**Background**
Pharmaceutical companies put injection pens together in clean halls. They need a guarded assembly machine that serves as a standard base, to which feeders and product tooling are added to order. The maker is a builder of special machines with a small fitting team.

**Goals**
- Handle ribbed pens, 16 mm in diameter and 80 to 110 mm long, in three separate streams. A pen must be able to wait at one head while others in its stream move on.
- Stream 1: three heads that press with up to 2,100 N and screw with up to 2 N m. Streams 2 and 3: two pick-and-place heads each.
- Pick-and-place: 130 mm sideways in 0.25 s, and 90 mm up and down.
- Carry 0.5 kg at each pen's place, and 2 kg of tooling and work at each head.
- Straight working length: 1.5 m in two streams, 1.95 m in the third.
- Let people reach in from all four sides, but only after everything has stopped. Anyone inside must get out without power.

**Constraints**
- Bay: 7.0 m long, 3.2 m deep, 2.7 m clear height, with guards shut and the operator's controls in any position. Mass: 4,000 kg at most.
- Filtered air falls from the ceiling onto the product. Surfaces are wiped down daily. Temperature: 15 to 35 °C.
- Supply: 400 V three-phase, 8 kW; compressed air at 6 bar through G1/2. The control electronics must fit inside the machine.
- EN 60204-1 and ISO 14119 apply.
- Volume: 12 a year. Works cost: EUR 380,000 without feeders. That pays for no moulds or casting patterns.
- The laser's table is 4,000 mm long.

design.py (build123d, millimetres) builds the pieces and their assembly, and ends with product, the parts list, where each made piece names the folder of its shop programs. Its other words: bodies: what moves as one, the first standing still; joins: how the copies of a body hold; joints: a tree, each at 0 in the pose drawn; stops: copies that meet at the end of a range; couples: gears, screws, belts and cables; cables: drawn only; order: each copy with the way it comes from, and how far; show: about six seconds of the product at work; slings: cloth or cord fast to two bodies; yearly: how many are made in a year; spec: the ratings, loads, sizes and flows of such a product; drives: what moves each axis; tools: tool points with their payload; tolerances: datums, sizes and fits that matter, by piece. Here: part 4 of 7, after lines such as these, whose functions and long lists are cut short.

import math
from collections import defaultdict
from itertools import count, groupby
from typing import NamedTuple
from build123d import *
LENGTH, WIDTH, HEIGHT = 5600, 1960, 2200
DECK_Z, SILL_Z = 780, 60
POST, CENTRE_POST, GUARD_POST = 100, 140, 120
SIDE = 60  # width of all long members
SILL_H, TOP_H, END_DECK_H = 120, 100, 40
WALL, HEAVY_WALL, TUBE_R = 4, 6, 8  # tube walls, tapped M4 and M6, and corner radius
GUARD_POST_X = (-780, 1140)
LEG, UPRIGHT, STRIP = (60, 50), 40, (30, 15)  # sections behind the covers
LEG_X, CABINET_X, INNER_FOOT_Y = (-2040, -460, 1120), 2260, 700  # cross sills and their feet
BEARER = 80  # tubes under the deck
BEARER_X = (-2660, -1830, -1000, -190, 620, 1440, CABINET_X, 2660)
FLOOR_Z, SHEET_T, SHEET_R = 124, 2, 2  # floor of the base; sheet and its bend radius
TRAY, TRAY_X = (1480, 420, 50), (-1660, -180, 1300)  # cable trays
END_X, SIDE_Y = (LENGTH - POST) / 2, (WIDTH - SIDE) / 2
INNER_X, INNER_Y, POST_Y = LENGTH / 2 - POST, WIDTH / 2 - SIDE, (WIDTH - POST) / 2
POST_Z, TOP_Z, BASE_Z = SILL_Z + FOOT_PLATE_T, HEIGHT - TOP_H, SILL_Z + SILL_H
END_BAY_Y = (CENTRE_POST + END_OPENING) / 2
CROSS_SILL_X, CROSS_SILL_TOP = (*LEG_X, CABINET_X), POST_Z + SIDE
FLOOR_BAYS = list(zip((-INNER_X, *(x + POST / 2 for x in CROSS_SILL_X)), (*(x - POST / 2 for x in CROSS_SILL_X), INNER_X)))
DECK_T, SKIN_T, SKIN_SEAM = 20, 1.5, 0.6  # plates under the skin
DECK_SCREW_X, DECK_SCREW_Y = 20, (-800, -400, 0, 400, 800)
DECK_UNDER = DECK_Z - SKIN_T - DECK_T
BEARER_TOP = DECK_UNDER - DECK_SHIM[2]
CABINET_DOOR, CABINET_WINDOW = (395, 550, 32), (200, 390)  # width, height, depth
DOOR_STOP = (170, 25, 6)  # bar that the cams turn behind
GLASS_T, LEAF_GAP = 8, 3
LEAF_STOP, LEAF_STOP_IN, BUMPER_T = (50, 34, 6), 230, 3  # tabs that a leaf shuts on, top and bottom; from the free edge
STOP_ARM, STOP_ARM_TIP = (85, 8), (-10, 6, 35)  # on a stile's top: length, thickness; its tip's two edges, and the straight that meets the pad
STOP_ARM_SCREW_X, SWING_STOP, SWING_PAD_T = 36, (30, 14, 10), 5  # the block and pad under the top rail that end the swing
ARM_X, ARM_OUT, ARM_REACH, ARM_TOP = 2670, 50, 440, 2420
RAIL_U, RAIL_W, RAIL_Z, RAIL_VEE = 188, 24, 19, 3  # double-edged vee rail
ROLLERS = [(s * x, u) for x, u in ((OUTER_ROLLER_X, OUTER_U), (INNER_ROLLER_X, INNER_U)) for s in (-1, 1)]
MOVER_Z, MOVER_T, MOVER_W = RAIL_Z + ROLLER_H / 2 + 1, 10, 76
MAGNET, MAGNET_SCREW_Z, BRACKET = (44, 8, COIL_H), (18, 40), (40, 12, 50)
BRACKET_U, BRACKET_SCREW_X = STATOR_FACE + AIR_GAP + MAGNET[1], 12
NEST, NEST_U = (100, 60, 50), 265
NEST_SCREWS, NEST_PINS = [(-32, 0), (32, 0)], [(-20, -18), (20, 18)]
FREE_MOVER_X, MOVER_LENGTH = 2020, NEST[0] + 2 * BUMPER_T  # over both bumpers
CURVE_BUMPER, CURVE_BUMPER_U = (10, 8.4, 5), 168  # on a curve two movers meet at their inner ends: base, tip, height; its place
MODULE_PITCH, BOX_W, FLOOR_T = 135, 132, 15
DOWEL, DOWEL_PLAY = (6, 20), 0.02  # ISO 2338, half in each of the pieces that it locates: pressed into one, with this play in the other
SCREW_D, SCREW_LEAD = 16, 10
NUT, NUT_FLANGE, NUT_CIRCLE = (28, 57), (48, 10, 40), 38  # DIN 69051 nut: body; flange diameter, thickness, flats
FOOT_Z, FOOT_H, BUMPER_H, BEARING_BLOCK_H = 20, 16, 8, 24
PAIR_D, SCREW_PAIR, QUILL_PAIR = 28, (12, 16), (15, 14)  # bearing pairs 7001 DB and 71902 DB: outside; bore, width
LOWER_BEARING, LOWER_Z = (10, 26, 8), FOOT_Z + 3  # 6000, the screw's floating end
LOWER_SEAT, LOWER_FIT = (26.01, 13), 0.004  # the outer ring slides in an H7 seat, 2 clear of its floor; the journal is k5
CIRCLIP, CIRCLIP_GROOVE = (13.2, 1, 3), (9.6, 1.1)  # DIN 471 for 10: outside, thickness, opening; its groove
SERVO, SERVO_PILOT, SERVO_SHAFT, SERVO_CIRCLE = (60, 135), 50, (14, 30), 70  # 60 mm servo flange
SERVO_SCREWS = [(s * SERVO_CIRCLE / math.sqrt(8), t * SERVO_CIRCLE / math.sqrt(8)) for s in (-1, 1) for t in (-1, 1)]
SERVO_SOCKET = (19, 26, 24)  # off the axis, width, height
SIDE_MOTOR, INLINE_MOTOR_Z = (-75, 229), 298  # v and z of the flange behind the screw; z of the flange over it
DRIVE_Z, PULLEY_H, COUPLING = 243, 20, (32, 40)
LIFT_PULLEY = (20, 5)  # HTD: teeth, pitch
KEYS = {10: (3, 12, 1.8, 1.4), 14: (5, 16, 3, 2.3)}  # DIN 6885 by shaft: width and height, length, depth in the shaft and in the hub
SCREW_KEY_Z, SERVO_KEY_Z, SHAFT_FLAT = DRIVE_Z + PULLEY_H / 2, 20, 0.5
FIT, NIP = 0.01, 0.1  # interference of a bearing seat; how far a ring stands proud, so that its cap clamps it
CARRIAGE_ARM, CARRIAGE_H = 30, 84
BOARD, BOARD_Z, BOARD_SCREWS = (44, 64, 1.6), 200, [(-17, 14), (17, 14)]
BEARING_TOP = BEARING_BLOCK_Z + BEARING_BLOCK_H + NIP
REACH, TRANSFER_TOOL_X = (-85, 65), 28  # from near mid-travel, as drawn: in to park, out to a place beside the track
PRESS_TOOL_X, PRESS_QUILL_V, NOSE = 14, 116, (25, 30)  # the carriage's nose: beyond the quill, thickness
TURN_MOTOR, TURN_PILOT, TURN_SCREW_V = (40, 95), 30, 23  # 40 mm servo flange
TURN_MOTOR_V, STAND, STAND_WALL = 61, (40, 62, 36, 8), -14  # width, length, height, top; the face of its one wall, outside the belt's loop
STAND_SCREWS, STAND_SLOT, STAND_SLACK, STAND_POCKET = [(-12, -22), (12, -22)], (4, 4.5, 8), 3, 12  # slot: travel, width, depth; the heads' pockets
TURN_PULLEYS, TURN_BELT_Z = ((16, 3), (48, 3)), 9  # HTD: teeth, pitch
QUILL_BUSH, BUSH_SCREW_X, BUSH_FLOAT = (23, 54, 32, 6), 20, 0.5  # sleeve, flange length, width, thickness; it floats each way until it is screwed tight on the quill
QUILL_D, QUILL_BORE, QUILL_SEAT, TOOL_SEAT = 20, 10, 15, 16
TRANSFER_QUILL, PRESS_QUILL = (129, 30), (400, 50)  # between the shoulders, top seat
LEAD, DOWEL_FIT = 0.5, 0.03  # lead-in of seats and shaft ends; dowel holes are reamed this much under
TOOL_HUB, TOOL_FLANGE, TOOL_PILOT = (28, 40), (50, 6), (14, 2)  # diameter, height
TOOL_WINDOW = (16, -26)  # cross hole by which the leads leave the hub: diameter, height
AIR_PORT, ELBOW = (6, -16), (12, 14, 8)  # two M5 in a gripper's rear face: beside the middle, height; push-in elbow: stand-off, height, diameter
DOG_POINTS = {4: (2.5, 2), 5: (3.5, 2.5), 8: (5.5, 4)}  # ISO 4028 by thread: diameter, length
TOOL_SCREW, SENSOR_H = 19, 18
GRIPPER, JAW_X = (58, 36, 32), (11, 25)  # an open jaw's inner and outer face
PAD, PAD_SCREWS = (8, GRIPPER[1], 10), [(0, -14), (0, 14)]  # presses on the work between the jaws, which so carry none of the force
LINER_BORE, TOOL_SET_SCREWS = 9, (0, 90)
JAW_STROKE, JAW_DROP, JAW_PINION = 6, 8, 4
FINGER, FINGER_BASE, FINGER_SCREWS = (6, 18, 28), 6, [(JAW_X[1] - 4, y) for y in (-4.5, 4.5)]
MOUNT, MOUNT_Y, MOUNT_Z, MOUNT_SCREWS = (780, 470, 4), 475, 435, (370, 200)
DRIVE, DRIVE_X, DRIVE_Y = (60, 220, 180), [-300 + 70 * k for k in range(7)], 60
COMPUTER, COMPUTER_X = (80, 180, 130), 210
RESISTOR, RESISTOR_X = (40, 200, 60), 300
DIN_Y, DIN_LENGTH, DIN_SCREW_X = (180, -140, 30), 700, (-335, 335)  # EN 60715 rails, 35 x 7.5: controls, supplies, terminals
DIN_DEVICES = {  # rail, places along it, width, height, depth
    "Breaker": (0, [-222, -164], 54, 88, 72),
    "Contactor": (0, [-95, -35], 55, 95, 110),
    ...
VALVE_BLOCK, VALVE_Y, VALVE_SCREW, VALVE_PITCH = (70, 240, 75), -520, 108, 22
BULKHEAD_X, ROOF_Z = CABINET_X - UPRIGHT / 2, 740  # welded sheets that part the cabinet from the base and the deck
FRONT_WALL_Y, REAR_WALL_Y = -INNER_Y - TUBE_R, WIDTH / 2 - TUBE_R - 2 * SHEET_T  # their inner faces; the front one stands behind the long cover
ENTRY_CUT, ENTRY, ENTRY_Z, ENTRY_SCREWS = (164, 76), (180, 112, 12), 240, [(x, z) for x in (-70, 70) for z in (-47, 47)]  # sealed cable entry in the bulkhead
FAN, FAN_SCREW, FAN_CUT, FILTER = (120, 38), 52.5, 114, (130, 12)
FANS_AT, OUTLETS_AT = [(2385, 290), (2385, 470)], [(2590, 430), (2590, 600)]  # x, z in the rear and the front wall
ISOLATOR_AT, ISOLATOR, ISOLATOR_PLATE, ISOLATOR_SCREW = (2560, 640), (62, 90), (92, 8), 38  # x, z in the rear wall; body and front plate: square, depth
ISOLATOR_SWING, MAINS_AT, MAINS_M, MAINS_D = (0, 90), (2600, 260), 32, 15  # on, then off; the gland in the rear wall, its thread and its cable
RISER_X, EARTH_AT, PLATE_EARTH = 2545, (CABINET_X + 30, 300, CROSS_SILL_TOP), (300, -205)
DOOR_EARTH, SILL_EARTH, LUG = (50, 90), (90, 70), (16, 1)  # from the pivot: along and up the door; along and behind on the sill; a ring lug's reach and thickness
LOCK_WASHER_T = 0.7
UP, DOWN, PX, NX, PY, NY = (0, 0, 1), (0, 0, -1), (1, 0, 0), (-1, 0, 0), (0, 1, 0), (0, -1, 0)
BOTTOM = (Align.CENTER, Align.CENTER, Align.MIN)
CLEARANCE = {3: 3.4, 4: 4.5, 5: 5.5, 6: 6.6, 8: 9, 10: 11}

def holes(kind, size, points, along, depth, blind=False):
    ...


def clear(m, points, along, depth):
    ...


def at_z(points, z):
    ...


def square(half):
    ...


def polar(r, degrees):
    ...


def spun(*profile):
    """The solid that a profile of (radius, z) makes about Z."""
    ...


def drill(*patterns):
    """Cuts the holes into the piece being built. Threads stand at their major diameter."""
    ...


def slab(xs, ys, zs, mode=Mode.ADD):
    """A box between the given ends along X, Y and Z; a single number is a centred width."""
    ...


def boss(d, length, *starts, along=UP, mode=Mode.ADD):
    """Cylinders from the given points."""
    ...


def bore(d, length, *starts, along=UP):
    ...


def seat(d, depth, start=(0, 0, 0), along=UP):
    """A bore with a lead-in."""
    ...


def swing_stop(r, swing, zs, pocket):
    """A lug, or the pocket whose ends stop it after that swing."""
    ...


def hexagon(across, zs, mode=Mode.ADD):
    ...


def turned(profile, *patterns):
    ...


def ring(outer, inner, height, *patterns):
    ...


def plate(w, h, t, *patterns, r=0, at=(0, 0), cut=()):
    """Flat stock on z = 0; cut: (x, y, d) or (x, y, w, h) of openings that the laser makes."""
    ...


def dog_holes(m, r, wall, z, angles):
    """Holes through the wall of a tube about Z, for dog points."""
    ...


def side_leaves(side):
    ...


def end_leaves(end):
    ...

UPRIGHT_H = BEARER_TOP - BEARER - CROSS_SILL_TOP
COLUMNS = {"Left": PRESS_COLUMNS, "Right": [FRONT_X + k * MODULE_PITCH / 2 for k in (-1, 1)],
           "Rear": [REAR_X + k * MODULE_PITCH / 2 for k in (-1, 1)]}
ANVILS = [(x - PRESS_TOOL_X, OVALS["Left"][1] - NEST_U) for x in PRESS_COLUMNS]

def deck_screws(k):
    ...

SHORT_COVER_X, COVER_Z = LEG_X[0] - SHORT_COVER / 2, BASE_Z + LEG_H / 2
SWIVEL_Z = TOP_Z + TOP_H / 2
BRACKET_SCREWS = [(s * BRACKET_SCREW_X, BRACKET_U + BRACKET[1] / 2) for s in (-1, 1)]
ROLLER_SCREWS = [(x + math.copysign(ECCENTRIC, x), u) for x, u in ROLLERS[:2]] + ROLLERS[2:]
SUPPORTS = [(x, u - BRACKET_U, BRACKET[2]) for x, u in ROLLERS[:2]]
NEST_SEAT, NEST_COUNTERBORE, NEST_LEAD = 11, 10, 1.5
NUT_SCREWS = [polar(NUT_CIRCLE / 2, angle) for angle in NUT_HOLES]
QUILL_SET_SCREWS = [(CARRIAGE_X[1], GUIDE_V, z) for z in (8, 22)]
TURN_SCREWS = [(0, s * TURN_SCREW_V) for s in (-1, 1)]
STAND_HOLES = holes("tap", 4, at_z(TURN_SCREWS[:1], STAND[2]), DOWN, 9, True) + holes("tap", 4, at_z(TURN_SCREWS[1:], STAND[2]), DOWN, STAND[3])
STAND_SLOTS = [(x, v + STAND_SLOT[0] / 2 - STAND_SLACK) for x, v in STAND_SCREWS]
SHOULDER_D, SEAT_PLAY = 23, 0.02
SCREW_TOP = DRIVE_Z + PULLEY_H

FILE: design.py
def make_turn_motor_stand():
    w, length, height, top = STAND
    with BuildPart() as part:
        add(plate(w, length, height, r=3))
        slab(w, (STAND_WALL, length), (0, height - top), Mode.SUBTRACT)
        seat(TURN_PILOT + SEAT_PLAY, top + LEAD, (0, 0, height), DOWN)
        bore(STAND_POCKET, height, *at_z(STAND_SLOTS, STAND_SLOT[2]))
        with BuildSketch():
            with Locations(*STAND_SLOTS):
                SlotCenterToCenter(*STAND_SLOT[:2], rotation=90)
        extrude(amount=STAND_SLOT[2], mode=Mode.SUBTRACT)
        drill(STAND_HOLES)
    return part.part


def make_ball_screw():
    shoulder, low = BEARING_TOP - SCREW_PAIR[1], LOWER_Z + LOWER_BEARING[2]
    lower, upper = (LOWER_BEARING[0] + LOWER_FIT) / 2, (SCREW_PAIR[0] + FIT) / 2
    with BuildPart() as part:
        add(spun((0, FOOT_Z), (lower, FOOT_Z), (lower, low), (6.5, low), (6.5, FOOT_Z + FOOT_H), (SCREW_D / 2, FOOT_Z + FOOT_H),
                 (SCREW_D / 2, shoulder), (upper, shoulder),
                 (upper, BEARING_TOP), (6, BEARING_TOP), (6, DRIVE_Z - 1), (5, DRIVE_Z - 1), (5, SCREW_TOP), (0, SCREW_TOP)))
        with BuildSketch(Plane.XY.offset(LOWER_Z)):
            Circle(SCREW_D / 2)
            Circle(CIRCLIP_GROOVE[0] / 2, mode=Mode.SUBTRACT)
        extrude(amount=-CIRCLIP_GROOVE[1], mode=Mode.SUBTRACT)
        key(10, SCREW_KEY_Z, -1, Mode.SUBTRACT)
    return part.part


def key(shaft, z, side, mode=Mode.ADD):
    """A round-ended key in a shaft along Z, on its +X or -X side."""
    w, length, depth, _ = KEYS[shaft]
    with BuildSketch(Plane((side * (shaft / 2 - depth), 0, z), x_dir=UP, z_dir=(side, 0, 0))) as outline:
        SlotOverall(length, w)
    extrude(outline.sketch, w, mode=mode)


def hub_keyway(shaft, zs):
    w, _, _, depth = KEYS[shaft]
    slab((-shaft / 2 - depth, 0), w + SEAT_PLAY, zs, Mode.SUBTRACT)


def make_screw_key():
    with BuildPart() as part:
        key(10, 0, -1)
    return part.part


def make_ball_nut():
    d, t, flats = NUT_FLANGE
    with BuildPart() as part:
        boss(d, t)
        slab(flats, d, (0, t), Mode.INTERSECT)
        boss(NUT[0], NUT[1] - t, along=DOWN)
        bore(SCREW_D + 0.06, NUT[1], (0, 0, t), along=DOWN)
        drill(clear(5, at_z(NUT_SCREWS, 0), UP, t))
    return part.part


def make_stop_ring():
    return ring(NUT[0], SCREW_D + 2, BUMPER_H)


def pair_ring(size, inner):
    """One ring of a preloaded pair of angular-contact bearings."""
    d, h = size
    r = d / 2 + 2.75 + (0 if inner else 0.03)
    race = [(r, 0.5), (r, h / 2 - 2), (r + 1.5, h / 2), (r, h / 2 + 2), (r, h - 0.5)]
    if inner:
        return turned([(d / 2, 0), (r, 0), *race[1:-1], (r, h), (d / 2, h)])
    return turned([(PAIR_D / 2, 0), (PAIR_D / 2, h), (12.7, h), (12.7, h - 0.5), *race[::-1], (11.5, 0.5), (11.5, 0)])


def make_screw_bearing_inner():
    return pair_ring(SCREW_PAIR, True)


def make_screw_bearing_outer():
    return pair_ring(SCREW_PAIR, False)


def make_quill_bearing_inner():
    return pair_ring(QUILL_PAIR, True)


def make_quill_bearing_outer():
    return pair_ring(QUILL_PAIR, False)


def groove_ring(inner):
    """One ring of a deep-groove bearing."""
    bore_d, outside, h = LOWER_BEARING
    r, back = (7.55, bore_d / 2) if inner else (7.6, outside / 2)
    return turned([(back, 0), (r, 0), (r, h / 2 - 1), (r - 1, h / 2), (r, h / 2 + 1), (r, h), (back, h)])


def make_lower_bearing_inner():
    return groove_ring(True)


def make_lower_bearing_outer():
    return groove_ring(False)


def make_circlip():
    outside, t, opening = CIRCLIP
    with BuildPart() as part:
        boss(outside, t)
        bore(CIRCLIP_GROOVE[0], t)
        slab((0, outside), opening, (0, t), Mode.SUBTRACT)
    return part.part


def motor_rotor(shaft, core, length):
    return turned([(0, 10 - length), (core / 2, 10 - length), (core / 2, -15), (shaft[0] / 2, -15), (shaft[0] / 2, shaft[1]), (0, shaft[1])])


def rotor_room(shaft, core, length):
    bore(core + 0.06, length - 24.94, (0, 0, 9.97 - length))
    bore(shaft[0] + 0.06, 20, (0, 0, -15))


def make_lift_servo():
    w, length = SERVO
    with BuildPart() as part:
        slab(w, w, (-length, 0))
        for x, y in SERVO_SCREWS:
            slab((x - math.copysign(5.5, x), 2 * x), (y - math.copysign(5.5, y), 2 * y), (-length, -7), Mode.SUBTRACT)
        boss(SERVO_PILOT, 3)
        slab((SERVO_SOCKET[0] - 9, SERVO_SOCKET[0] + 9), SERVO_SOCKET[1], (-length - SERVO_SOCKET[2], -length))  # one-cable socket
        rotor_room(SERVO_SHAFT, 30, 90)
        drill(clear(5, at_z(SERVO_SCREWS, 0), DOWN, 7))
    return part.part


def make_lift_rotor():
    with BuildPart() as part:
        add(motor_rotor(SERVO_SHAFT, 30, 90))
        key(SERVO_SHAFT[0], SERVO_KEY_Z, 1)
    return part.part


def make_turn_servo():
    w, length = TURN_MOTOR
    with BuildPart() as part:
        with BuildSketch():
            Rectangle(w, w, rotation=45)
            Circle(26.5, mode=Mode.INTERSECT)
        extrude(amount=-length)
        for s in (-1, 1):
            slab(w, (s * (TURN_SCREW_V - 4.5), s * w), (-length, -5), Mode.SUBTRACT)
        boss(TURN_PILOT, 2.5)
        boss(14, 14, (0, 0, -length), along=DOWN)  # one-cable socket
        rotor_room((8, 25), 20, 70)
        drill(clear(4, at_z(TURN_SCREWS, 0), DOWN, 5))
    return part.part


def make_turn_rotor():
    with BuildPart() as part:
        add(motor_rotor((8, 25), 20, 70))
        slab((4 - SHAFT_FLAT, 5), 8, (8, 25), Mode.SUBTRACT)
    return part.part


class Pulley(NamedTuple):
    """An HTD pulley: teeth from z = 0 up, between flanges; hub: diameter, from, to."""

    teeth: int
    pitch: float
    width: float
    shaft: float
    hub: tuple
    m: int
    flat: float = 0  # of the shaft, under the set screw

    @property
    def r(self):
        return self.teeth * self.pitch / math.tau - 0.12 * self.pitch

    @property
    def screw_z(self):
        return (self.hub[1] + self.hub[2]) / 2

    @property
    def holes(self):
        return holes("tap", self.m, [(self.hub[0] / 2, 0, self.screw_z)], NX, (self.hub[0] - self.shaft) / 2 + 0.6)


SCREW_PULLEY = Pulley(*LIFT_PULLEY, 10, 10, (26, -9, -1), 4)
MOTOR_PULLEY = SCREW_PULLEY._replace(shaft=SERVO_SHAFT[0])
TURN_PINION = Pulley(*TURN_PULLEYS[0], 10, 8, (18, 11, 18), 3, SHAFT_FLAT)
QUILL_PULLEY = Pulley(*TURN_PULLEYS[1], 10, QUILL_SEAT, (28, 11, 19), 4)
COUPLING_SCREWS_AT = [(10, 6), (SERVO_SHAFT[0], COUPLING[1] - 6)]
BELLOWS_HOLES = [h for d, z in COUPLING_SCREWS_AT for h in holes("tap", 5, [(COUPLING[0] / 2, 0, z)], NX, (COUPLING[0] - d) / 2 + 0.8)]


def pulley(p, sleeve=0):
    with BuildPart() as part:
        with BuildSketch():
            Circle(p.r)
            with PolarLocations(p.r - 0.1 * p.pitch, p.teeth):
                Circle(0.3 * p.pitch, mode=Mode.SUBTRACT)
        extrude(amount=p.width)
        boss(2 * p.r + 4, 1, (0, 0, -1), (0, 0, p.width))
        boss(p.hub[0], p.hub[2] - p.hub[1], (0, 0, p.hub[1]))
        if sleeve:
            boss(20, sleeve, along=DOWN)
        bore(p.shaft + SEAT_PLAY, 60, (0, 0, -30))
        if p.shaft in KEYS:
            hub_keyway(p.shaft, 60)
        drill(p.holes)
    return part.part


def belt(first, second, centres):
    with BuildPart() as part:
        with BuildSketch():
            for grow, mode in ((0.3 * first.pitch, Mode.ADD), (0.01, Mode.SUBTRACT)):
                a, b = first.r + grow, second.r + grow
                lean = math.degrees(math.asin((b - a) / centres))
                (ax, ay), (bx, by) = polar(a, -lean), polar(b, -lean)
                with BuildLine():
                    Line((ax, ay), (bx, centres + by))
                    ThreePointArc((bx, centres + by), (0, centres + b), (-bx, centres + by))
                    Line((-bx, centres + by), (-ax, ay))
                    ThreePointArc((-ax, ay), (0, -a), (ax, ay))
                make_face(mode=mode)
        extrude(amount=first.width - 1)
    return part.part


def make_screw_pulley():
    return pulley(SCREW_PULLEY)


def make_motor_pulley():
    return pulley(MOTOR_PULLEY)


def make_turn_pinion():
    return pulley(TURN_PINION)


def make_quill_pulley():
    return pulley(QUILL_PULLEY, TURN_BELT_Z)


def make_lift_belt():
    return belt(MOTOR_PULLEY, SCREW_PULLEY, -SIDE_MOTOR[0])


def make_turn_belt():
    return belt(TURN_PINION, QUILL_PULLEY, PRESS_QUILL_V - TURN_MOTOR_V)


def make_coupling():
    r, h = COUPLING[0] / 2, COUPLING[1]
    low, high = ((d + SEAT_PLAY) / 2 for d, _ in COUPLING_SCREWS_AT)
    folds = [(r - 1 - 2 * (k % 2), 12 + 2 * k) for k in range(9)]
    with BuildPart() as part:
        add(turned([(low, 0), (r, 0), (r, 12), *folds, (r, h - 12), (r, h), (high, h), (high, PULLEY_H), (low, PULLEY_H)], BELLOWS_HOLES))
        for (d, _), zs in zip(COUPLING_SCREWS_AT, ((0, PULLEY_H), (PULLEY_H, h))):
            hub_keyway(d, zs)
    return part.part


def make_sensor_board():
    return plate(*BOARD, r=2, cut=[(*p, 3.2) for p in BOARD_SCREWS])


def make_flag_magnet():
    return ring(6, 0, 3)


# ---------------------------------------------------------------- quills and tools
def quill_profile(between, top):
    """z = 0 at the upper shoulder."""
    r, end, hole = QUILL_D / 2, QUILL_SEAT / 2 - 0.01, QUILL_BORE / 2
    low = -between - TOOL_SEAT
    return [(hole, low), (end - LEAD, low), (end, low + LEAD), (end, -between), (r, -between), (r, 0), (end, 0), (end, top - LEAD), (end - LEAD, top),
            (hole, top)]


TOOL_H = TOOL_HUB[1] + TOOL_FLANGE[1]
TOOL_PROFILE = [(QUILL_SEAT / 2 + LEAD, 0), (QUILL_SEAT / 2, -LEAD), (QUILL_SEAT / 2, -TOOL_SEAT - 1), (QUILL_BORE / 2, -TOOL_SEAT - 1),
                (QUILL_BORE / 2, -TOOL_H - TOOL_PILOT[1]), (TOOL_PILOT[0] / 2, -TOOL_H - TOOL_PILOT[1]),
                (TOOL_PILOT[0] / 2, -TOOL_H), (TOOL_FLANGE[0] / 2, -TOOL_H), (TOOL_FLANGE[0] / 2, -TOOL_HUB[1]), (TOOL_HUB[0] / 2, -TOOL_HUB[1]),
                (TOOL_HUB[0] / 2, 0)]
TOOL_SCREWS = [(s * TOOL_SCREW, 0) for s in (-1, 1)]
SENSOR_SCREWS = [p[::-1] for p in TOOL_SCREWS]
TOOL_FLANGE_HOLES = (clear(4, at_z(TOOL_SCREWS + SENSOR_SCREWS, -TOOL_H), UP, TOOL_FLANGE[1])
                     + [h._replace(kind="tap", size=4) for h in dog_holes(4, TOOL_HUB[0] / 2, 6.5, -TOOL_SEAT / 2, TOOL_SET_SCREWS)]
                     + holes("plain", TOOL_WINDOW[0], [(0, -TOOL_HUB[0] / 2, TOOL_WINDOW[1])], PY, TOOL_HUB[0]))
QUILL_WALL = (QUILL_SEAT - QUILL_BORE) / 2
TRANSFER_QUILL_HOLES, PRESS_QUILL_HOLES = (dog_holes(4, QUILL_SEAT / 2, QUILL_WALL, -between - TOOL_SEAT / 2, TOOL_SET_SCREWS)
                                           for between, _ in (TRANSFER_QUILL, PRESS_QUILL))
TRANSFER_QUILL_HOLES += [h for *_, z in QUILL_SET_SCREWS for h in dog_holes(5, QUILL_SEAT / 2, QUILL_WALL, z, [0])]
AIR_PORTS = [(s * AIR_PORT[0], -GRIPPER[1] / 2, AIR_PORT[1]) for s in (-1, 1)]
PORT_TAPS, SENSOR_TAPS, SENSOR_SOCKET = holes("tap", 5, AIR_PORTS, PY, 6), holes("tap", 4, at_z(SENSOR_SCREWS, 0), DOWN, 10), (30, -5)
TOOL_TAPS = holes("tap", 4, at_z(TOOL_SCREWS, 0), DOWN, 10)
JAW_Z = -GRIPPER[2] - JAW_DROP
JAW_HOLES = holes("tap", 3, at_z(FINGER_SCREWS, JAW_Z), UP, 7)
FINGER_HOLES = clear(3, at_z(FINGER_SCREWS, 0), DOWN, FINGER_BASE)
FINGER_GROOVE = (4, 2)  # centres the work and takes its rib, so the torque passes by form
PAD_HOLES, PAD_TAPS = clear(3, at_z(PAD_SCREWS, 0), DOWN, PAD[2]), holes("tap", 3, at_z(PAD_SCREWS, -GRIPPER[2]), UP, 8)


def make_transfer_quill():
    return turned(quill_profile(*TRANSFER_QUILL), TRANSFER_QUILL_HOLES)


def make_press_quill():
    return turned(quill_profile(*PRESS_QUILL), PRESS_QUILL_HOLES)


def make_quill_bush():
    sleeve, length, width, t = QUILL_BUSH
    with BuildPart() as part:
        add(plate(length, width, -t, r=10, cut=[(s * BUSH_SCREW_X, 0, 4 + 2 * BUSH_FLOAT) for s in (-1, 1)]))
        boss(sleeve, FLOOR_T)
        bore(QUILL_D + 0.08, FLOOR_T + t, (0, 0, -t))
    return part.part


def liner(between, top):
    """Lines a quill, and stands out above."""
    low, outside = -between - TOOL_SEAT, QUILL_BORE - 0.04
    return turned([(LINER_BORE / 2, low), (outside / 2, low), (outside / 2, top), (LINER_BORE / 2, top)])


def make_press_liner():
    return liner(PRESS_QUILL[0], PRESS_QUILL[1] + 3)


def make_transfer_liner():
    return liner(TRANSFER_QUILL[0], CARRIAGE_H + 3)


def make_tool_flange():
    return turned(TOOL_PROFILE, TOOL_FLANGE_HOLES)


def make_force_sensor():
    pilot, r = TOOL_PILOT[0] / 2, TOOL_FLANGE[0] / 2
    with BuildPart() as part:
        add(spun((pilot + 0.03, 0), (r, 0), (r, -SENSOR_H), (pilot, -SENSOR_H), (pilot, -SENSOR_H - 2), (5, -SENSOR_H - 2), (5, -2.5),
                 (pilot + 0.03, -2.5)))
        slab(8, (r - 1, SENSOR_SOCKET[0] + 4), (SENSOR_SOCKET[1] - 8, SENSOR_SOCKET[1]))  # angled M5 socket
        bore(8, 10, *at_z(TOOL_SCREWS, -10))
        drill(SENSOR_TAPS, clear(4, at_z(TOOL_SCREWS, 0), DOWN, SENSOR_H))
    return part.part


def jaw_room(xs, rack, play, mode):
    """The tee of a jaw in its slot, and its rack above it."""
    z = -GRIPPER[2]
    slab(xs, 12 + 2 * play, (z, z + 10), mode)
    slab(xs, 20 + 2 * play, (z + 4 - play, z + 10 + play), mode)
    for s in (1, -1) if play else (1,):
        slab((s * rack, s * JAW_X[1]), (s * (JAW_PINION - play), s * (10 + play)), (z + 10, z + 15 + play), mode)


def make_gripper():
    with BuildPart() as part:
        add(plate(*GRIPPER[:2], -GRIPPER[2], r=2))
        jaw_room(2 * JAW_X[1], -2 * JAW_STROKE, 0.03, Mode.SUBTRACT)
        bore(2 * JAW_PINION, 10.06, (0, 0, 10.07 - GRIPPER[2]))
        bore(TOOL_PILOT[0] + 0.06, 2.5, along=DOWN)
        drill(TOOL_TAPS, PAD_TAPS, PORT_TAPS)
    return part.part


def make_air_elbow():
    """Its thread points to -Z, its socket for 4 mm tube to +X."""
    out, height, d = ELBOW
    with BuildPart() as part:
        boss(5, 4, along=DOWN)
        hexagon(d, (0, 4))
        boss(d - 2, out)
        boss(d, height + d / 2, (height, 0, out), along=NX)
        bore(4, 10, (height, 0, out), along=NX)
        bore(2, height, (height, 0, out), along=NX)
        bore(2.5, out + 5.5, (0, 0, -4))
    return part.part


def make_press_pad():
    return plate(*PAD[:2], -PAD[2], PAD_HOLES)


def make_jaw():
    with BuildPart() as part:
        jaw_room(JAW_X, -JAW_STROKE, 0, Mode.ADD)
        slab(JAW_X, FINGER[1], (JAW_Z, -GRIPPER[2] - 0.5))
        slab(JAW_X, 12, (JAW_Z, -GRIPPER[2]))
        drill(JAW_HOLES)
    return part.part


def make_jaw_pinion():
    return ring(2 * JAW_PINION - 0.06, 0, 10)


def make_finger():
    t, w, h = FINGER
    with BuildPart() as part:
        slab(JAW_X, w, (-FINGER_BASE, 0))
        slab((JAW_X[0], JAW_X[0] + t), w, (-h, 0))
        slab((JAW_X[0], JAW_X[0] + FINGER_GROOVE[1]), FINGER_GROOVE[0], (-h, 0), Mode.SUBTRACT)
        drill(FINGER_HOLES)
    return part.part


# ---------------------------------------------------------------- cabinet
MOUNT_POINTS = [(s * MOUNT_SCREWS[0], t * MOUNT_SCREWS[1]) for s in (-1, 1) for t in (-1, 1)]
PLATE_UNITS = [("Servo drive", DRIVE, DRIVE_X), ("Motion computer", COMPUTER, [COMPUTER_X]), ("Braking resistor", RESISTOR, [RESISTOR_X])]
DIN_SCREWS = [(x, y) for x in DIN_SCREW_X for y in DIN_Y]


def unit_screws(size, xs=(0,), y=0):
    return [(x, y + s * (size[1] / 2 + 10)) for x in xs for s in (-1, 1)]


DRIVE_PLATE_HOLES = holes("tap", 4, at_z([PLATE_EARTH] + [p for _, size, xs in PLATE_UNITS for p in unit_screws(size, xs, DRIVE_Y)], MOUNT[2]), DOWN,
                          MOUNT[2])
POWER_PLATE_HOLES = holes("tap", 4, at_z([PLATE_EARTH] + DIN_SCREWS, MOUNT[2]), DOWN, MOUNT[2])


def make_drive_plate():
    return plate(*MOUNT, DRIVE_PLATE_HOLES, r=5, cut=[(*p, 8) for p in MOUNT_POINTS])


def make_power_plate():
    return plate(*MOUNT, POWER_PLATE_HOLES, r=5, cut=[(*p, 8) for p in MOUNT_POINTS])


def plate_unit(size):
    w, h, depth = size
    with BuildPart() as part:
        slab(w, h + 40, (0, 3))
        slab(w, h, (0, depth))
        with Locations((0, -h / 4, depth), (0, h / 4, depth)):
            Box(w / 2, h / 4, 16)  # plugs
        drill(clear(4, at_z(unit_screws(size), 0), UP, 3))
    return part.part


def make_servo_drive():
    return plate_unit(DRIVE)


def make_motion_computer():
    return plate_unit(COMPUTER)


def make_braking_resistor():
    return plate_unit(RESISTOR)


def make_din_rail():
    with BuildPart() as part:
        slab(DIN_LENGTH, 27, (0, 7.5))
        slab(DIN_LENGTH, 35, (6.5, 7.5))
        slab(DIN_LENGTH, 25, (1, 7.5), Mode.SUBTRACT)
        drill(clear(4, [(x, 0, 0) for x in DIN_SCREW_X], UP, 1))
    return part.part


def din_device(name):
    _, _, w, h, depth = DIN_DEVICES[name]
    with BuildPart() as part:
        slab(w, h, (3, 0.75 * depth))
        slab(w, h / 2, (3, depth))
        slab(w, 35, (6.5, 7.5), Mode.SUBTRACT)
        slab(w, 31, (0, 7.5), Mode.SUBTRACT)
    return part.part


def make_valve_block():
    w, length, h = VALVE_BLOCK
    with BuildPart() as part:
        slab(w, length, (0, 10))
        slab(w, length - 50, (0, 35))
        with GridLocations(0, VALVE_PITCH, 1, 8):
            Box(w - 14, 19, h, align=BOTTOM)
        drill(clear(4, [(0, s * VALVE_SCREW, 0) for s in (-1, 1)], UP, 10))
    return part.part


def make_fan():
    w, h = FAN
    with BuildPart() as part:
        add(plate(w, w, h, clear(4, at_z(square(FAN_SCREW), 0), UP, h), r=5, cut=[(0, 0, w - 6)]))
        boss(46, h - 4, (0, 0, 4))
        with PolarLocations(w / 4 + 8, 7):
            with Locations(Pos(Z=h / 2) * Rot(X=40)):
                Box(36, 30, 1.5)
        with PolarLocations(0, 2, 45, 180):
            with Locations((0, 0, h - 2)):
                Box(w, 6, 4)
        for r in (30, 38, 46, 54):  # finger guard
            add(ring(2 * r + 2, 2 * r - 2, -2).moved(Pos(Z=h)))
    return part.part


def make_filter():
    """Louvres over a mat. The mat is left out"""
    w, t = FILTER
    return plate(w, w, t, clear(4, at_z(square(FAN_SCREW), 0), UP, t), r=6, cut=[(0, 13 * k, 90, 9) for k in range(-3, 4)])


def make_mains_inlet():
    """A cable gland: the supply is wired in for good."""
    with BuildPart() as part:
        boss(MAINS_M, 12, along=DOWN)
        hexagon(36, (0, 6))
        add(spun((0, 6), (17, 6), (17, 24), (11, 32), (0, 32)))
        bore(MAINS_D, 44, (0, 0, -12))
    return part.part


def make_isolator():
    (body, depth), (front, t) = ISOLATOR, ISOLATOR_PLATE
    with BuildPart() as part:
        add(plate(front, front, t, clear(4, at_z(square(ISOLATOR_SCREW), 0), UP, t), r=6))
        add(plate(body, body, -depth, r=4))
        bore(12.1, t + 10.1, (0, 0, -10.1))
        swing_stop(10, ISOLATOR_SWING, (-9, -4), pocket=True)
    return part.part


def make_isolator_handle():
    t = ISOLATOR_PLATE[1] + 0.1
    with BuildPart() as part:
        add(spun((0, -10), (6, -10), (6, t), (30, t), (30, t + 6), (0, t + 6)))
        slab(14, 56, (t, t + 30))
        bore(8, 14, *[(-7, y, t + 18) for y in (-16, 0, 16)], along=PX)  # for padlocks
        swing_stop(10, ISOLATOR_SWING, (-9, -4), pocket=False)
    return part.part


def make_cable_entry():
    """A split frame whose inserts grip and seal each lead."""
    return plate(*ENTRY, r=6, cut=[*[(*p, CLEARANCE[4]) for p in ENTRY_SCREWS], *ENTRY_LEADS])


# ---------------------------------------------------------------- layout
# Every screw on a mover, a module, a guard leaf, a door's pivot or the panel arm is set with medium thread locker, but no earth screw
PLACES, BODIES = defaultdict(list), defaultdict(list)
ORDER, JOINS, JOINTS, STOPS, COUPLES, SLINGS, DRIVES, TOOLS, CABLES, ENTRY_LEADS = ([] for _ in range(10))


def facing(at, z, x=None):
    return Plane(at, x_dir=x, z_dir=z).location


def join(how, first, *others):
    JOINS.extend([first, other, how] for other in others)


class Bench:
    """Sets copies down in one frame of reference, on one body, and notes the steps of assembly."""

    def __init__(self, frame=Location(), body="frame", steps=ORDER):
        self.frame, self.body, self.steps = frame, body, steps

    def at(self, place=Location(), body=None):
        return Bench(self.frame * place, body or self.body, self.steps)

    def aside(self):
        return Bench(self.frame, self.body, [])

    def point(self, p):
        return [round(v, 3) for v in (self.frame * Pos(*p)).position]

    def way(self, direction):
        return [round(v, 5) for v in (self.frame * Pos(*direction)).position - self.frame.position]

    def copy(self, piece, spot=(0, 0, 0), body=None):
        PLACES[piece].append(self.frame * (spot if isinstance(spot, Location) else Pos(*spot)))
        name = f"{piece}-{len(PLACES[piece])}"
        BODIES[body or self.body].append(name)
        return name

    def step(self, names, way=UP, travel=60, **more):
        self.steps.append({"put": names, "from": self.way(way), "travel": travel, **more})
        return names

    def thread_in(self, names, *moves):
        """A step with several straight moves, given from the place outward."""
        self.steps.append({"put": names, "path": [self.way(move) for move in moves]})
        return names

    def put(self, piece, spot=(0, 0, 0), way=UP, travel=60):
        return self.step([self.copy(piece, spot)], way, travel)[0]

    def each(self, piece, spots, way=UP, travel=60):
        return self.step([self.copy(piece, spot) for spot in spots], way, travel)

    def screws(self, kind, m, length, points, way=UP):
        return self.each(f"{kind} M{m}x{length}", [facing(p, way) for p in points], way, length + 2)

    def dowels(self, host, points, way=UP, through=10):
        """Presses dowels into the host, or through that much of it, their middles at the points."""
        join("press", host, *self.each("Locating pin", [facing(p, way) * Pos(Z=-DOWEL[1] / 2) for p in points], way, through + DOWEL[1] / 2 + 5))

    def dog_screws(self, m, length, r, z, angles):
        """Round a tube of that radius about Z; each bears on it beside its point."""
        for angle in angles:
            self.at(Rot(Z=angle)).screws("Dog screw", m, length, [(r - DOG_POINTS[m][1] + length, 0, z)], PX)

    def bolts(self, kind, m, length, points, grip, travel=12):
        """From the points down through that grip, with nuts."""
        self.screws(kind, m, length, points)
        self.each(f"Nut M{m}", [facing((x, y, z - grip), DOWN) for x, y, z in points], DOWN, travel)

    def fit(self, name, group, way=UP, travel=60, **more):
        """Brings in what was built aside."""
        ORDER.append({"group": name, "steps": group.steps})
        self.step(["@" + name], way, travel, **more)

    def joint(self, name, kind, at, axis, span=None, **more):
        """A joint from this bench's body to the body of the same name."""
        JOINTS.append({"name": name, "type": kind, "on": self.body, "moves": name, "at": self.point(at), "axis": self.way(axis),
                       **({"range": list(span)} if span else {}), **more})
        return self.at(body=name)

    def via(self, *corners):
        """Corners of a cable's way, each (x, y, z) or (x, y, z, bend radius), on this bench's body."""
        return [(self.body, Vector(self.point(c[:3])), c[3:]) for c in corners]


def stops(joint, span, ends):
    STOPS.extend({"joint": joint, "at": at, "between": list(pair)} for at, pair in zip(span, ends))


def drive(joint, by, rated, peak, speed, **more):
    DRIVES.append({"joint": joint, "by": list(by), "rated": rated, "peak": peak, "speed": speed, **more})


def earth_screw(bench):
    """The toothed washer lies under the lug and bites into bare metal: an anodised piece is masked there."""
    bench.put("Lock washer M4", travel=10)
    lug_bench = bench.at(Pos(Z=LOCK_WASHER_T))
    lug_bench.put("Earth lug M4", travel=10)
    lug_bench.screws("Screw", 4, 8, [(0, 0, LUG[1])])
    return lug_bench


def earth_stud(bench, on):
    join("weld", on, bench.put("Earth stud", travel=10))
    lug_bench = bench.at(Pos(Z=1))
    lug_bench.put("Earth lug M6", travel=12)
    lug_bench.put("Lock washer M6", (0, 0, LUG[1]), UP, 12)
    lug_bench.put("Nut M6", (0, 0, LUG[1] + LOCK_WASHER_T), UP, 12)
    return lug_bench


SHOP, EARTHS = Bench(), {}
GUARD_LEAVES = {word: leaves(s)
                for word, leaves, s in (("front", side_leaves, -1), ("rear", side_leaves, 1), ("left", end_leaves, -1), ("right", end_leaves, 1))}
SIGNS = (-1, 1)
SIDE_FRAMES = {s: facing((0, s * WIDTH / 2, COVER_Z), (0, -s, 0), (s, 0, 0)) for s in SIGNS}


def upright(x, v=0):
    """Where an upright plate's flat lies: its x along v, its y up, its face at x."""
    return facing((x, v, 0), PX, PY)


def across(x, y, z, end=1):
    return Pos(x, y, z) * Rot(Z=90 * end)


def leaf_stop_bench(leaf, way):
    """On the face of a leaf's lower (-1) or upper (1) stop; its z points inward, its y toward the glass's middle."""
    z = (TOP_Z + DECK_Z) / 2 + way * ((TOP_Z - DECK_Z) / 2 - LEAF_STOP[1] / 2)
    at = (leaf.reach - LEAF_STOP_IN, -leaf.out * (GLASS_T / 2 + BUMPER_T), z)
    return SHOP.at(Pos(*leaf.pivot) * Rot(Z=leaf.heading) * facing(at, (0, -leaf.out, 0), (-way * leaf.out, 0, 0)))


def swing_stop_bench(leaf):
    """On the face of the block that ends a leaf's swing; its z points outward."""
    at = (STOP_ARM[0] - SWING_STOP[0] / 2, leaf.out * (STOP_ARM_TIP[1] + SWING_PAD_T), TOP_Z - SWING_STOP[1] / 2)
    return SHOP.at(Pos(*leaf.pivot) * Rot(Z=leaf.heading) * facing(at, (0, leaf.out, 0), PX))

def wall_bench(y):
    """Where a cabinet wall's flat lies; its z points to the front."""
    return SHOP.at(facing((0, y, 0), NY, PX))


def build_frame():
    """TIG welded in a jig. Gives the rails by side or end."""
    post_z, guard_z = (POST_Z + TOP_Z) / 2, (DECK_Z + TOP_Z) / 2
    sills, feet = {-1: SHOP.put("Long sill", (0, -SIDE_Y, SILL_Z + SILL_H / 2))}, []
    cross = SHOP.each("Cross sill", [across(x, 0, POST_Z + SIDE / 2) for x in CROSS_SILL_X], UP, 150)
    sills[1] = SHOP.put("Long sill", (0, SIDE_Y, SILL_Z + SILL_H / 2), PY)
    for x, sill in zip(CROSS_SILL_X, cross):
        join("weld", sill, *sills.values())
        if x in LEG_X:
            feet += [(x, s * INNER_FOOT_Y) for s in SIGNS]
            join("weld", sill, *SHOP.each("Foot plate", at_z(feet[-2:], SILL_Z), DOWN))
    posts, end_sills, rails = {}, {}, {}
    for e in SIGNS:
        for s in SIGNS:
            feet.append((e * END_X, s * POST_Y))
            posts[e, s] = SHOP.put("Corner post", Pos(*feet[-1], post_z) * Rot(Z=90 + 90 * s), (e, 0, 0))
            join("weld", posts[e, s], sills[s], SHOP.put("Foot plate", (*feet[-1], SILL_Z), DOWN))
            end_sills[e, s] = SHOP.put("End sill", across(e * END_X, s * END_BAY_Y, SILL_Z + SILL_H / 2, e), (e, 0, 0), 120)
        feet.append((e * END_X, 0))
        posts[e, 0] = SHOP.put("Centre post", (*feet[-1], post_z), (e, 0, 0), 120)
        join("weld", posts[e, 0], SHOP.put("Centre foot plate", (*feet[-1], SILL_Z), DOWN))
        for s in SIGNS:
            join("weld", end_sills[e, s], posts[e, s], posts[e, 0])
    for (a, b), piece in zip(FLOOR_BAYS, ("Left floor", "Middle floor", "Middle floor", "Right floor", "Cabinet floor")):
        join("weld", SHOP.put(piece, ((a + b) / 2, 0, FLOOR_Z), UP, 2100), *sills.values())
    trays = [SHOP.put("Cable tray", (x, 0, CROSS_SILL_TOP), UP, 100) for x in TRAY_X]
    for k, tray in enumerate(trays):
        join("weld", tray, cross[k], *trays[k + 1 : k + 2])
    uprights = SHOP.each("Upright", [(CABINET_X, s * MOUNT_Y + t * MOUNT_SCREWS[0], CROSS_SILL_TOP + UPRIGHT_H / 2) for s in SIGNS for t in SIGNS])
    partition = SHOP.at(upright(BULKHEAD_X - SHEET_T)).aside()
    bulkhead = partition.put("Bulkhead")
    join("press", bulkhead, *partition.each("Clinch nut", [(y, ENTRY_Z + z, SHEET_T) for y, z in ENTRY_SCREWS], UP, 10))
    SHOP.fit("bulkhead with nuts", partition, UP, 600)
    join("weld", cross[-1], bulkhead, *uprights)
    for s, sheet, sheet_y in ((-1, "Front wall", FRONT_WALL_Y), (1, "Rear wall", REAR_WALL_Y + SHEET_T)):
        leg_x, ends = (CROSS_SILL_X, SIGNS[:1]) if s > 0 else (LEG_X, SIGNS)  # the rear covers end at the cabinet
        legs = SHOP.each("Leg", [Pos(x, s * (WIDTH / 2 - SHEET_T - LEG[1] / 2), COVER_Z) * Rot(Z=90 + 90 * s) for x in leg_x])
        strips = SHOP.at(SIDE_FRAMES[s]).each("Cover strip", [(s * e * (INNER_X - STRIP[0] / 2), 0, SHEET_T) for e in ends], DOWN)
        wall = wall_bench(sheet_y).put(sheet, way=PY, travel=560)
        rails["deck", s] = SHOP.put("Rear deck rail" if s > 0 else "Deck rail", (0, s * SIDE_Y, DECK_Z - SIDE / 2), (0, s, 0), 80)
        join("weld", wall, sills[s], rails["deck", s], posts[1, s], legs[-1] if s > 0 else bulkhead)
        join("weld", rails["deck", s], posts[-1, s], posts[1, s], *legs)
        for e, strip in zip(ends, strips):
            join("weld", posts[e, s], strip)
        join("weld", sills[s], *legs, *strips)
    for e in SIGNS:
        for s in SIGNS:
            rails["deck", e, s] = SHOP.put("Right end deck rail" if e * s > 0 else "Left end deck rail",
                                           across(e * END_X, s * END_BAY_Y, DECK_Z - END_DECK_H / 2, e), (e, 0, 0), 120)
            join("weld", rails["deck", e, s], posts[e, s], posts[e, 0])
    for s in SIGNS:
        panel = SHOP.put("End panel", facing((-LENGTH / 2 + TUBE_R, s * END_BAY_Y, (BASE_Z + DECK_Z - END_DECK_H) / 2), PX, PY), NX)  # left end
        join("weld", panel, posts[-1, s], posts[-1, 0])
        stop = SHOP.put("Door stop", facing((LENGTH / 2 - CABINET_DOOR[2], s * END_BAY_Y, DECK_Z - END_DECK_H - DOOR_STOP[1] / 2), NX, NY), DOWN)
        join("weld", stop, rails["deck", 1, s])
        rails["stop", s], rails["sill", s] = stop, end_sills[1, s]
    bearers = SHOP.each("Bearer", [across(x, 0, BEARER_TOP - BEARER / 2) for x in BEARER_X], UP, 120)
    for x, bearer in zip(BEARER_X, bearers):
        join("weld", bearer, rails["deck", -1], rails["deck", 1], *[bulkhead, *uprights] * (x == CABINET_X))
    join("weld", SHOP.put("Cabinet roof", (sum(BEARER_X[-2:]) / 2, 0, ROOF_Z)), *bearers[-2:], rails["deck", -1], rails["deck", 1])
    for s, piece in zip(SIGNS, ("Front top rail", "Rear top rail")):
        guards = (SHOP.each("Guard post", [(x, s * SIDE_Y, guard_z) for x in GUARD_POST_X])
                  + [SHOP.put("Jamb", (SIDE / 2 - INNER_X, s * SIDE_Y, guard_z), (0, s, 0), 80)])
        rails["top", s] = SHOP.put(piece, (0, s * SIDE_Y, SWIVEL_Z))
        join("weld", rails["deck", s], *guards)
        join("weld", rails["top", s], posts[-1, s], posts[1, s], *guards)
    for e in SIGNS:
        rails["end", e] = SHOP.put("End top rail", across(e * END_X, 0, SWIVEL_Z, e), UP, 120)
        join("weld", rails["end", e], rails["top", -1], rails["top", 1], posts[e, 0])
    join("weld", rails["top", -1], SHOP.put("Swivel pad", facing((ARM_X, -WIDTH / 2, SWIVEL_Z), NY, PX), NY))
    for s, long_side, end in zip(SIGNS, ("front", "rear"), ("left", "right")):
        rails[long_side] = [(rails["deck", s], rails["top", s])] * len(GUARD_LEAVES[long_side])
        rails[end] = [(rails["deck", s, t], rails["end", s]) for t in SIGNS]
    for word, leaves in GUARD_LEAVES.items():
        for leaf, pair in zip(leaves, rails[word]):
            for way, rail in zip(SIGNS, pair):
                rails[leaf, way] = leaf_stop_bench(leaf, way).put("Leaf stop", travel=20)
                join("weld", rail, rails[leaf, way])
            rails[leaf, 0] = swing_stop_bench(leaf).put("Swing stop", travel=20)
            join("weld", pair[1], rails[leaf, 0])
    EARTHS["frame"] = earth_stud(SHOP.at(Pos(*EARTH_AT)), cross[-1])
    nuts = [SHOP.copy("Foot nut", (x, y, SILL_Z - 10)) for x, y in feet]
    SHOP.step(nuts, DOWN, 20)
    SHOP.each("Levelling foot", at_z(feet, 0), DOWN, 70)
    return rails, posts


def mount_bench(side):
    return SHOP.at(facing((CABINET_X + UPRIGHT / 2, side * MOUNT_Y, MOUNT_Z), PX, PY))


def build_cabinet():
    def on_wall(at, y, way):
        return SHOP.at(facing((at[0], y, at[1]), way, PX))

    outside, past_post = REAR_WALL_Y + SHEET_T, 2 * POST  # what lies inside a wall comes in by the doorway
    gland = on_wall(MAINS_AT, outside, PY)
    gland.put("Mains inlet", travel=30)
    gland.put("Inlet nut", facing((0, 0, -SHEET_T), DOWN), DOWN, past_post)
    switch = on_wall(ISOLATOR_AT, outside, PY)
    handle = switch.joint("main switch", "hinge", (0, 0, 0), UP, ISOLATOR_SWING)
    pair = JOINTS[-1]["holds_by"] = switch.step([switch.copy("Isolator"), handle.copy("Isolator handle")], UP, 110)
    stops(handle.body, ISOLATOR_SWING, [pair] * 2)
    switch.bolts("Button screw", 4, 16, at_z(square(ISOLATOR_SCREW), ISOLATOR_PLATE[1]), ISOLATOR_PLATE[1] + SHEET_T, past_post)
    for at in FANS_AT:
        inlet = on_wall(at, outside, PY)
        inlet.put("Filter", travel=30)
        inlet.put("Fan", facing((0, 0, -SHEET_T), DOWN), DOWN, past_post)
        inlet.bolts("Screw", 4, 60, at_z(square(FAN_SCREW), FILTER[1]), FILTER[1] + SHEET_T + FAN[1], past_post)
    for at in OUTLETS_AT:
        outlet = on_wall(at, FRONT_WALL_Y, PY)
        outlet.put("Filter", travel=past_post)
        outlet.bolts("Screw", 4, 20, at_z(square(FAN_SCREW), FILTER[1]), FILTER[1] + SHEET_T)
    for x in LEG_X[::2]:
        SHOP.put("Valve block", (x, VALVE_Y, CROSS_SILL_TOP))
        SHOP.screws("Screw", 4, 16, [(x, VALVE_Y + s * VALVE_SCREW, CROSS_SILL_TOP + 10) for s in SIGNS])
    for side, piece in zip(SIGNS, ("Drive plate", "Power plate")):
        mount_bench(side).put(piece, travel=560)
        mount_bench(side).screws("Screw", 6, 12, at_z(MOUNT_POINTS, MOUNT[2]))
        EARTHS[piece] = earth_screw(mount_bench(side).at(Pos(*PLATE_EARTH, MOUNT[2]) * Rot(Z=-90)))
    drives, power = (mount_bench(s).at(Pos(Z=MOUNT[2])) for s in SIGNS)
    for piece, size, xs in PLATE_UNITS:
        drives.each(piece, [(x, DRIVE_Y, 0) for x in xs], travel=560)
        drives.screws("Screw", 4, 8, at_z(unit_screws(size, xs, DRIVE_Y), 3))
    for k, y in enumerate(DIN_Y):
        row = power.aside()
        rail = row.put("DIN rail", (0, y, 0))
        for piece, (on, xs, *_) in DIN_DEVICES.items():
            for x in xs * (on == k):
                join("clamp", rail, row.put(piece, (x, y, 0), PX, DIN_LENGTH))
        power.fit(f"DIN row {k + 1}", row, travel=560)
    power.screws("Screw", 4, 8, at_z(DIN_SCREWS, 1))


def build_deck(rails):
    SHOP.each("Deck shim", [(x, y, BEARER_TOP) for x in BEARER_X for y in DECK_SCREW_Y])
    for k, part in enumerate(("Left", "Middle", "Right")):
        slab_name = SHOP.put(f"{part} deck plate", (0, 0, DECK_UNDER), UP, 1460)
        SHOP.screws("Sunk screw", 6, 35, at_z(deck_screws(k), DECK_UNDER + DECK_T))
        join("glue", slab_name, SHOP.put(f"{part} deck skin", (0, 0, DECK_Z - SKIN_T), UP, 1440))
    seal = SHOP.copy("Deck seal", (0, 0, DECK_Z))
    ORDER.append({"put": [seal], "in_place": "poured"})
    join("glue", seal, rails["deck", -1], rails["deck", 1])


def build_mover(name, bench, nest):
    rail = bench.at(Pos(Z=RAIL_Z))
    rail.each("Eccentric roller", [Pos(x, u) * Rot(Z=180 * (x < 0)) for x, u in ROLLERS[:2]], PY, 30)
    rail.each("Roller", at_z(ROLLERS[2:], 0), NY, 6)
    on = bench.at(Pos(Z=MOVER_Z))
    car = on.aside()
    base = car.put("Mover plate")
    join("press", base, *car.each("Dowel", [(x, NEST_U + u, MOVER_T - 7) for x, u in NEST_PINS]))
    for s in SIGNS:
        join("glue", base, car.put("Bumper", facing((s * NEST[0] / 2, NEST_U, MOVER_T / 2), (-s, 0, 0)), (s, 0, 0), 10))
        join("glue", base, car.put("Curve bumper", facing((s * MOVER_W / 2, CURVE_BUMPER_U, MOVER_T / 2), (-s, 0, 0)), (s, 0, 0), 10))
    if nest:
        car.put(nest, (0, NEST_U, MOVER_T))
        car.screws("Screw", 5, 20, [(x, NEST_U + u, MOVER_T + NEST_SEAT) for x, u in NEST_SCREWS])
        TOOLS.append({"on": base, "at": on.point((0, NEST_U, MOVER_T + NEST[2])), "payload_kg": 0.5})
    on.fit(name + " car", car)
    on.screws("Screw", 5, 16, at_z(ROLLER_SCREWS, MOVER_T))
    return on.at(Pos(Z=MOVER_T))


def fit_magnets(name, car):
    """Lowered in a fitting aid; the magnets draw the support rollers onto the wear strip before the screws are tightened. Gives the magnet plate."""
    head = car.at(Pos(Y=BRACKET_U)).aside()
    head.put("Magnet bracket")
    magnet = head.put("Magnet plate", way=NY)
    head.screws("Screw", 4, 16, [(0, BRACKET[1], z) for z in MAGNET_SCREW_Z], PY)
    head.each("Support roller", SUPPORTS, UP, 15)
    car.fit(name + " magnets", head)
    car.screws("Screw", 5, 60, at_z(BRACKET_SCREWS, BRACKET[2]))
    return magnet


MOVERS = {"Left": ("Green nest", -1, [x for x, _ in ANVILS]),
          "Right": ("Blue nest", -1, [x - TRANSFER_TOOL_X for x in COLUMNS["Right"]] + [FREE_MOVER_X]),
          "Rear": ("Blue nest", 1, [x + TRANSFER_TOOL_X for x in COLUMNS["Rear"]])}
MOVER_FORCE, MOVER_SPEED = (30, 100), 2000
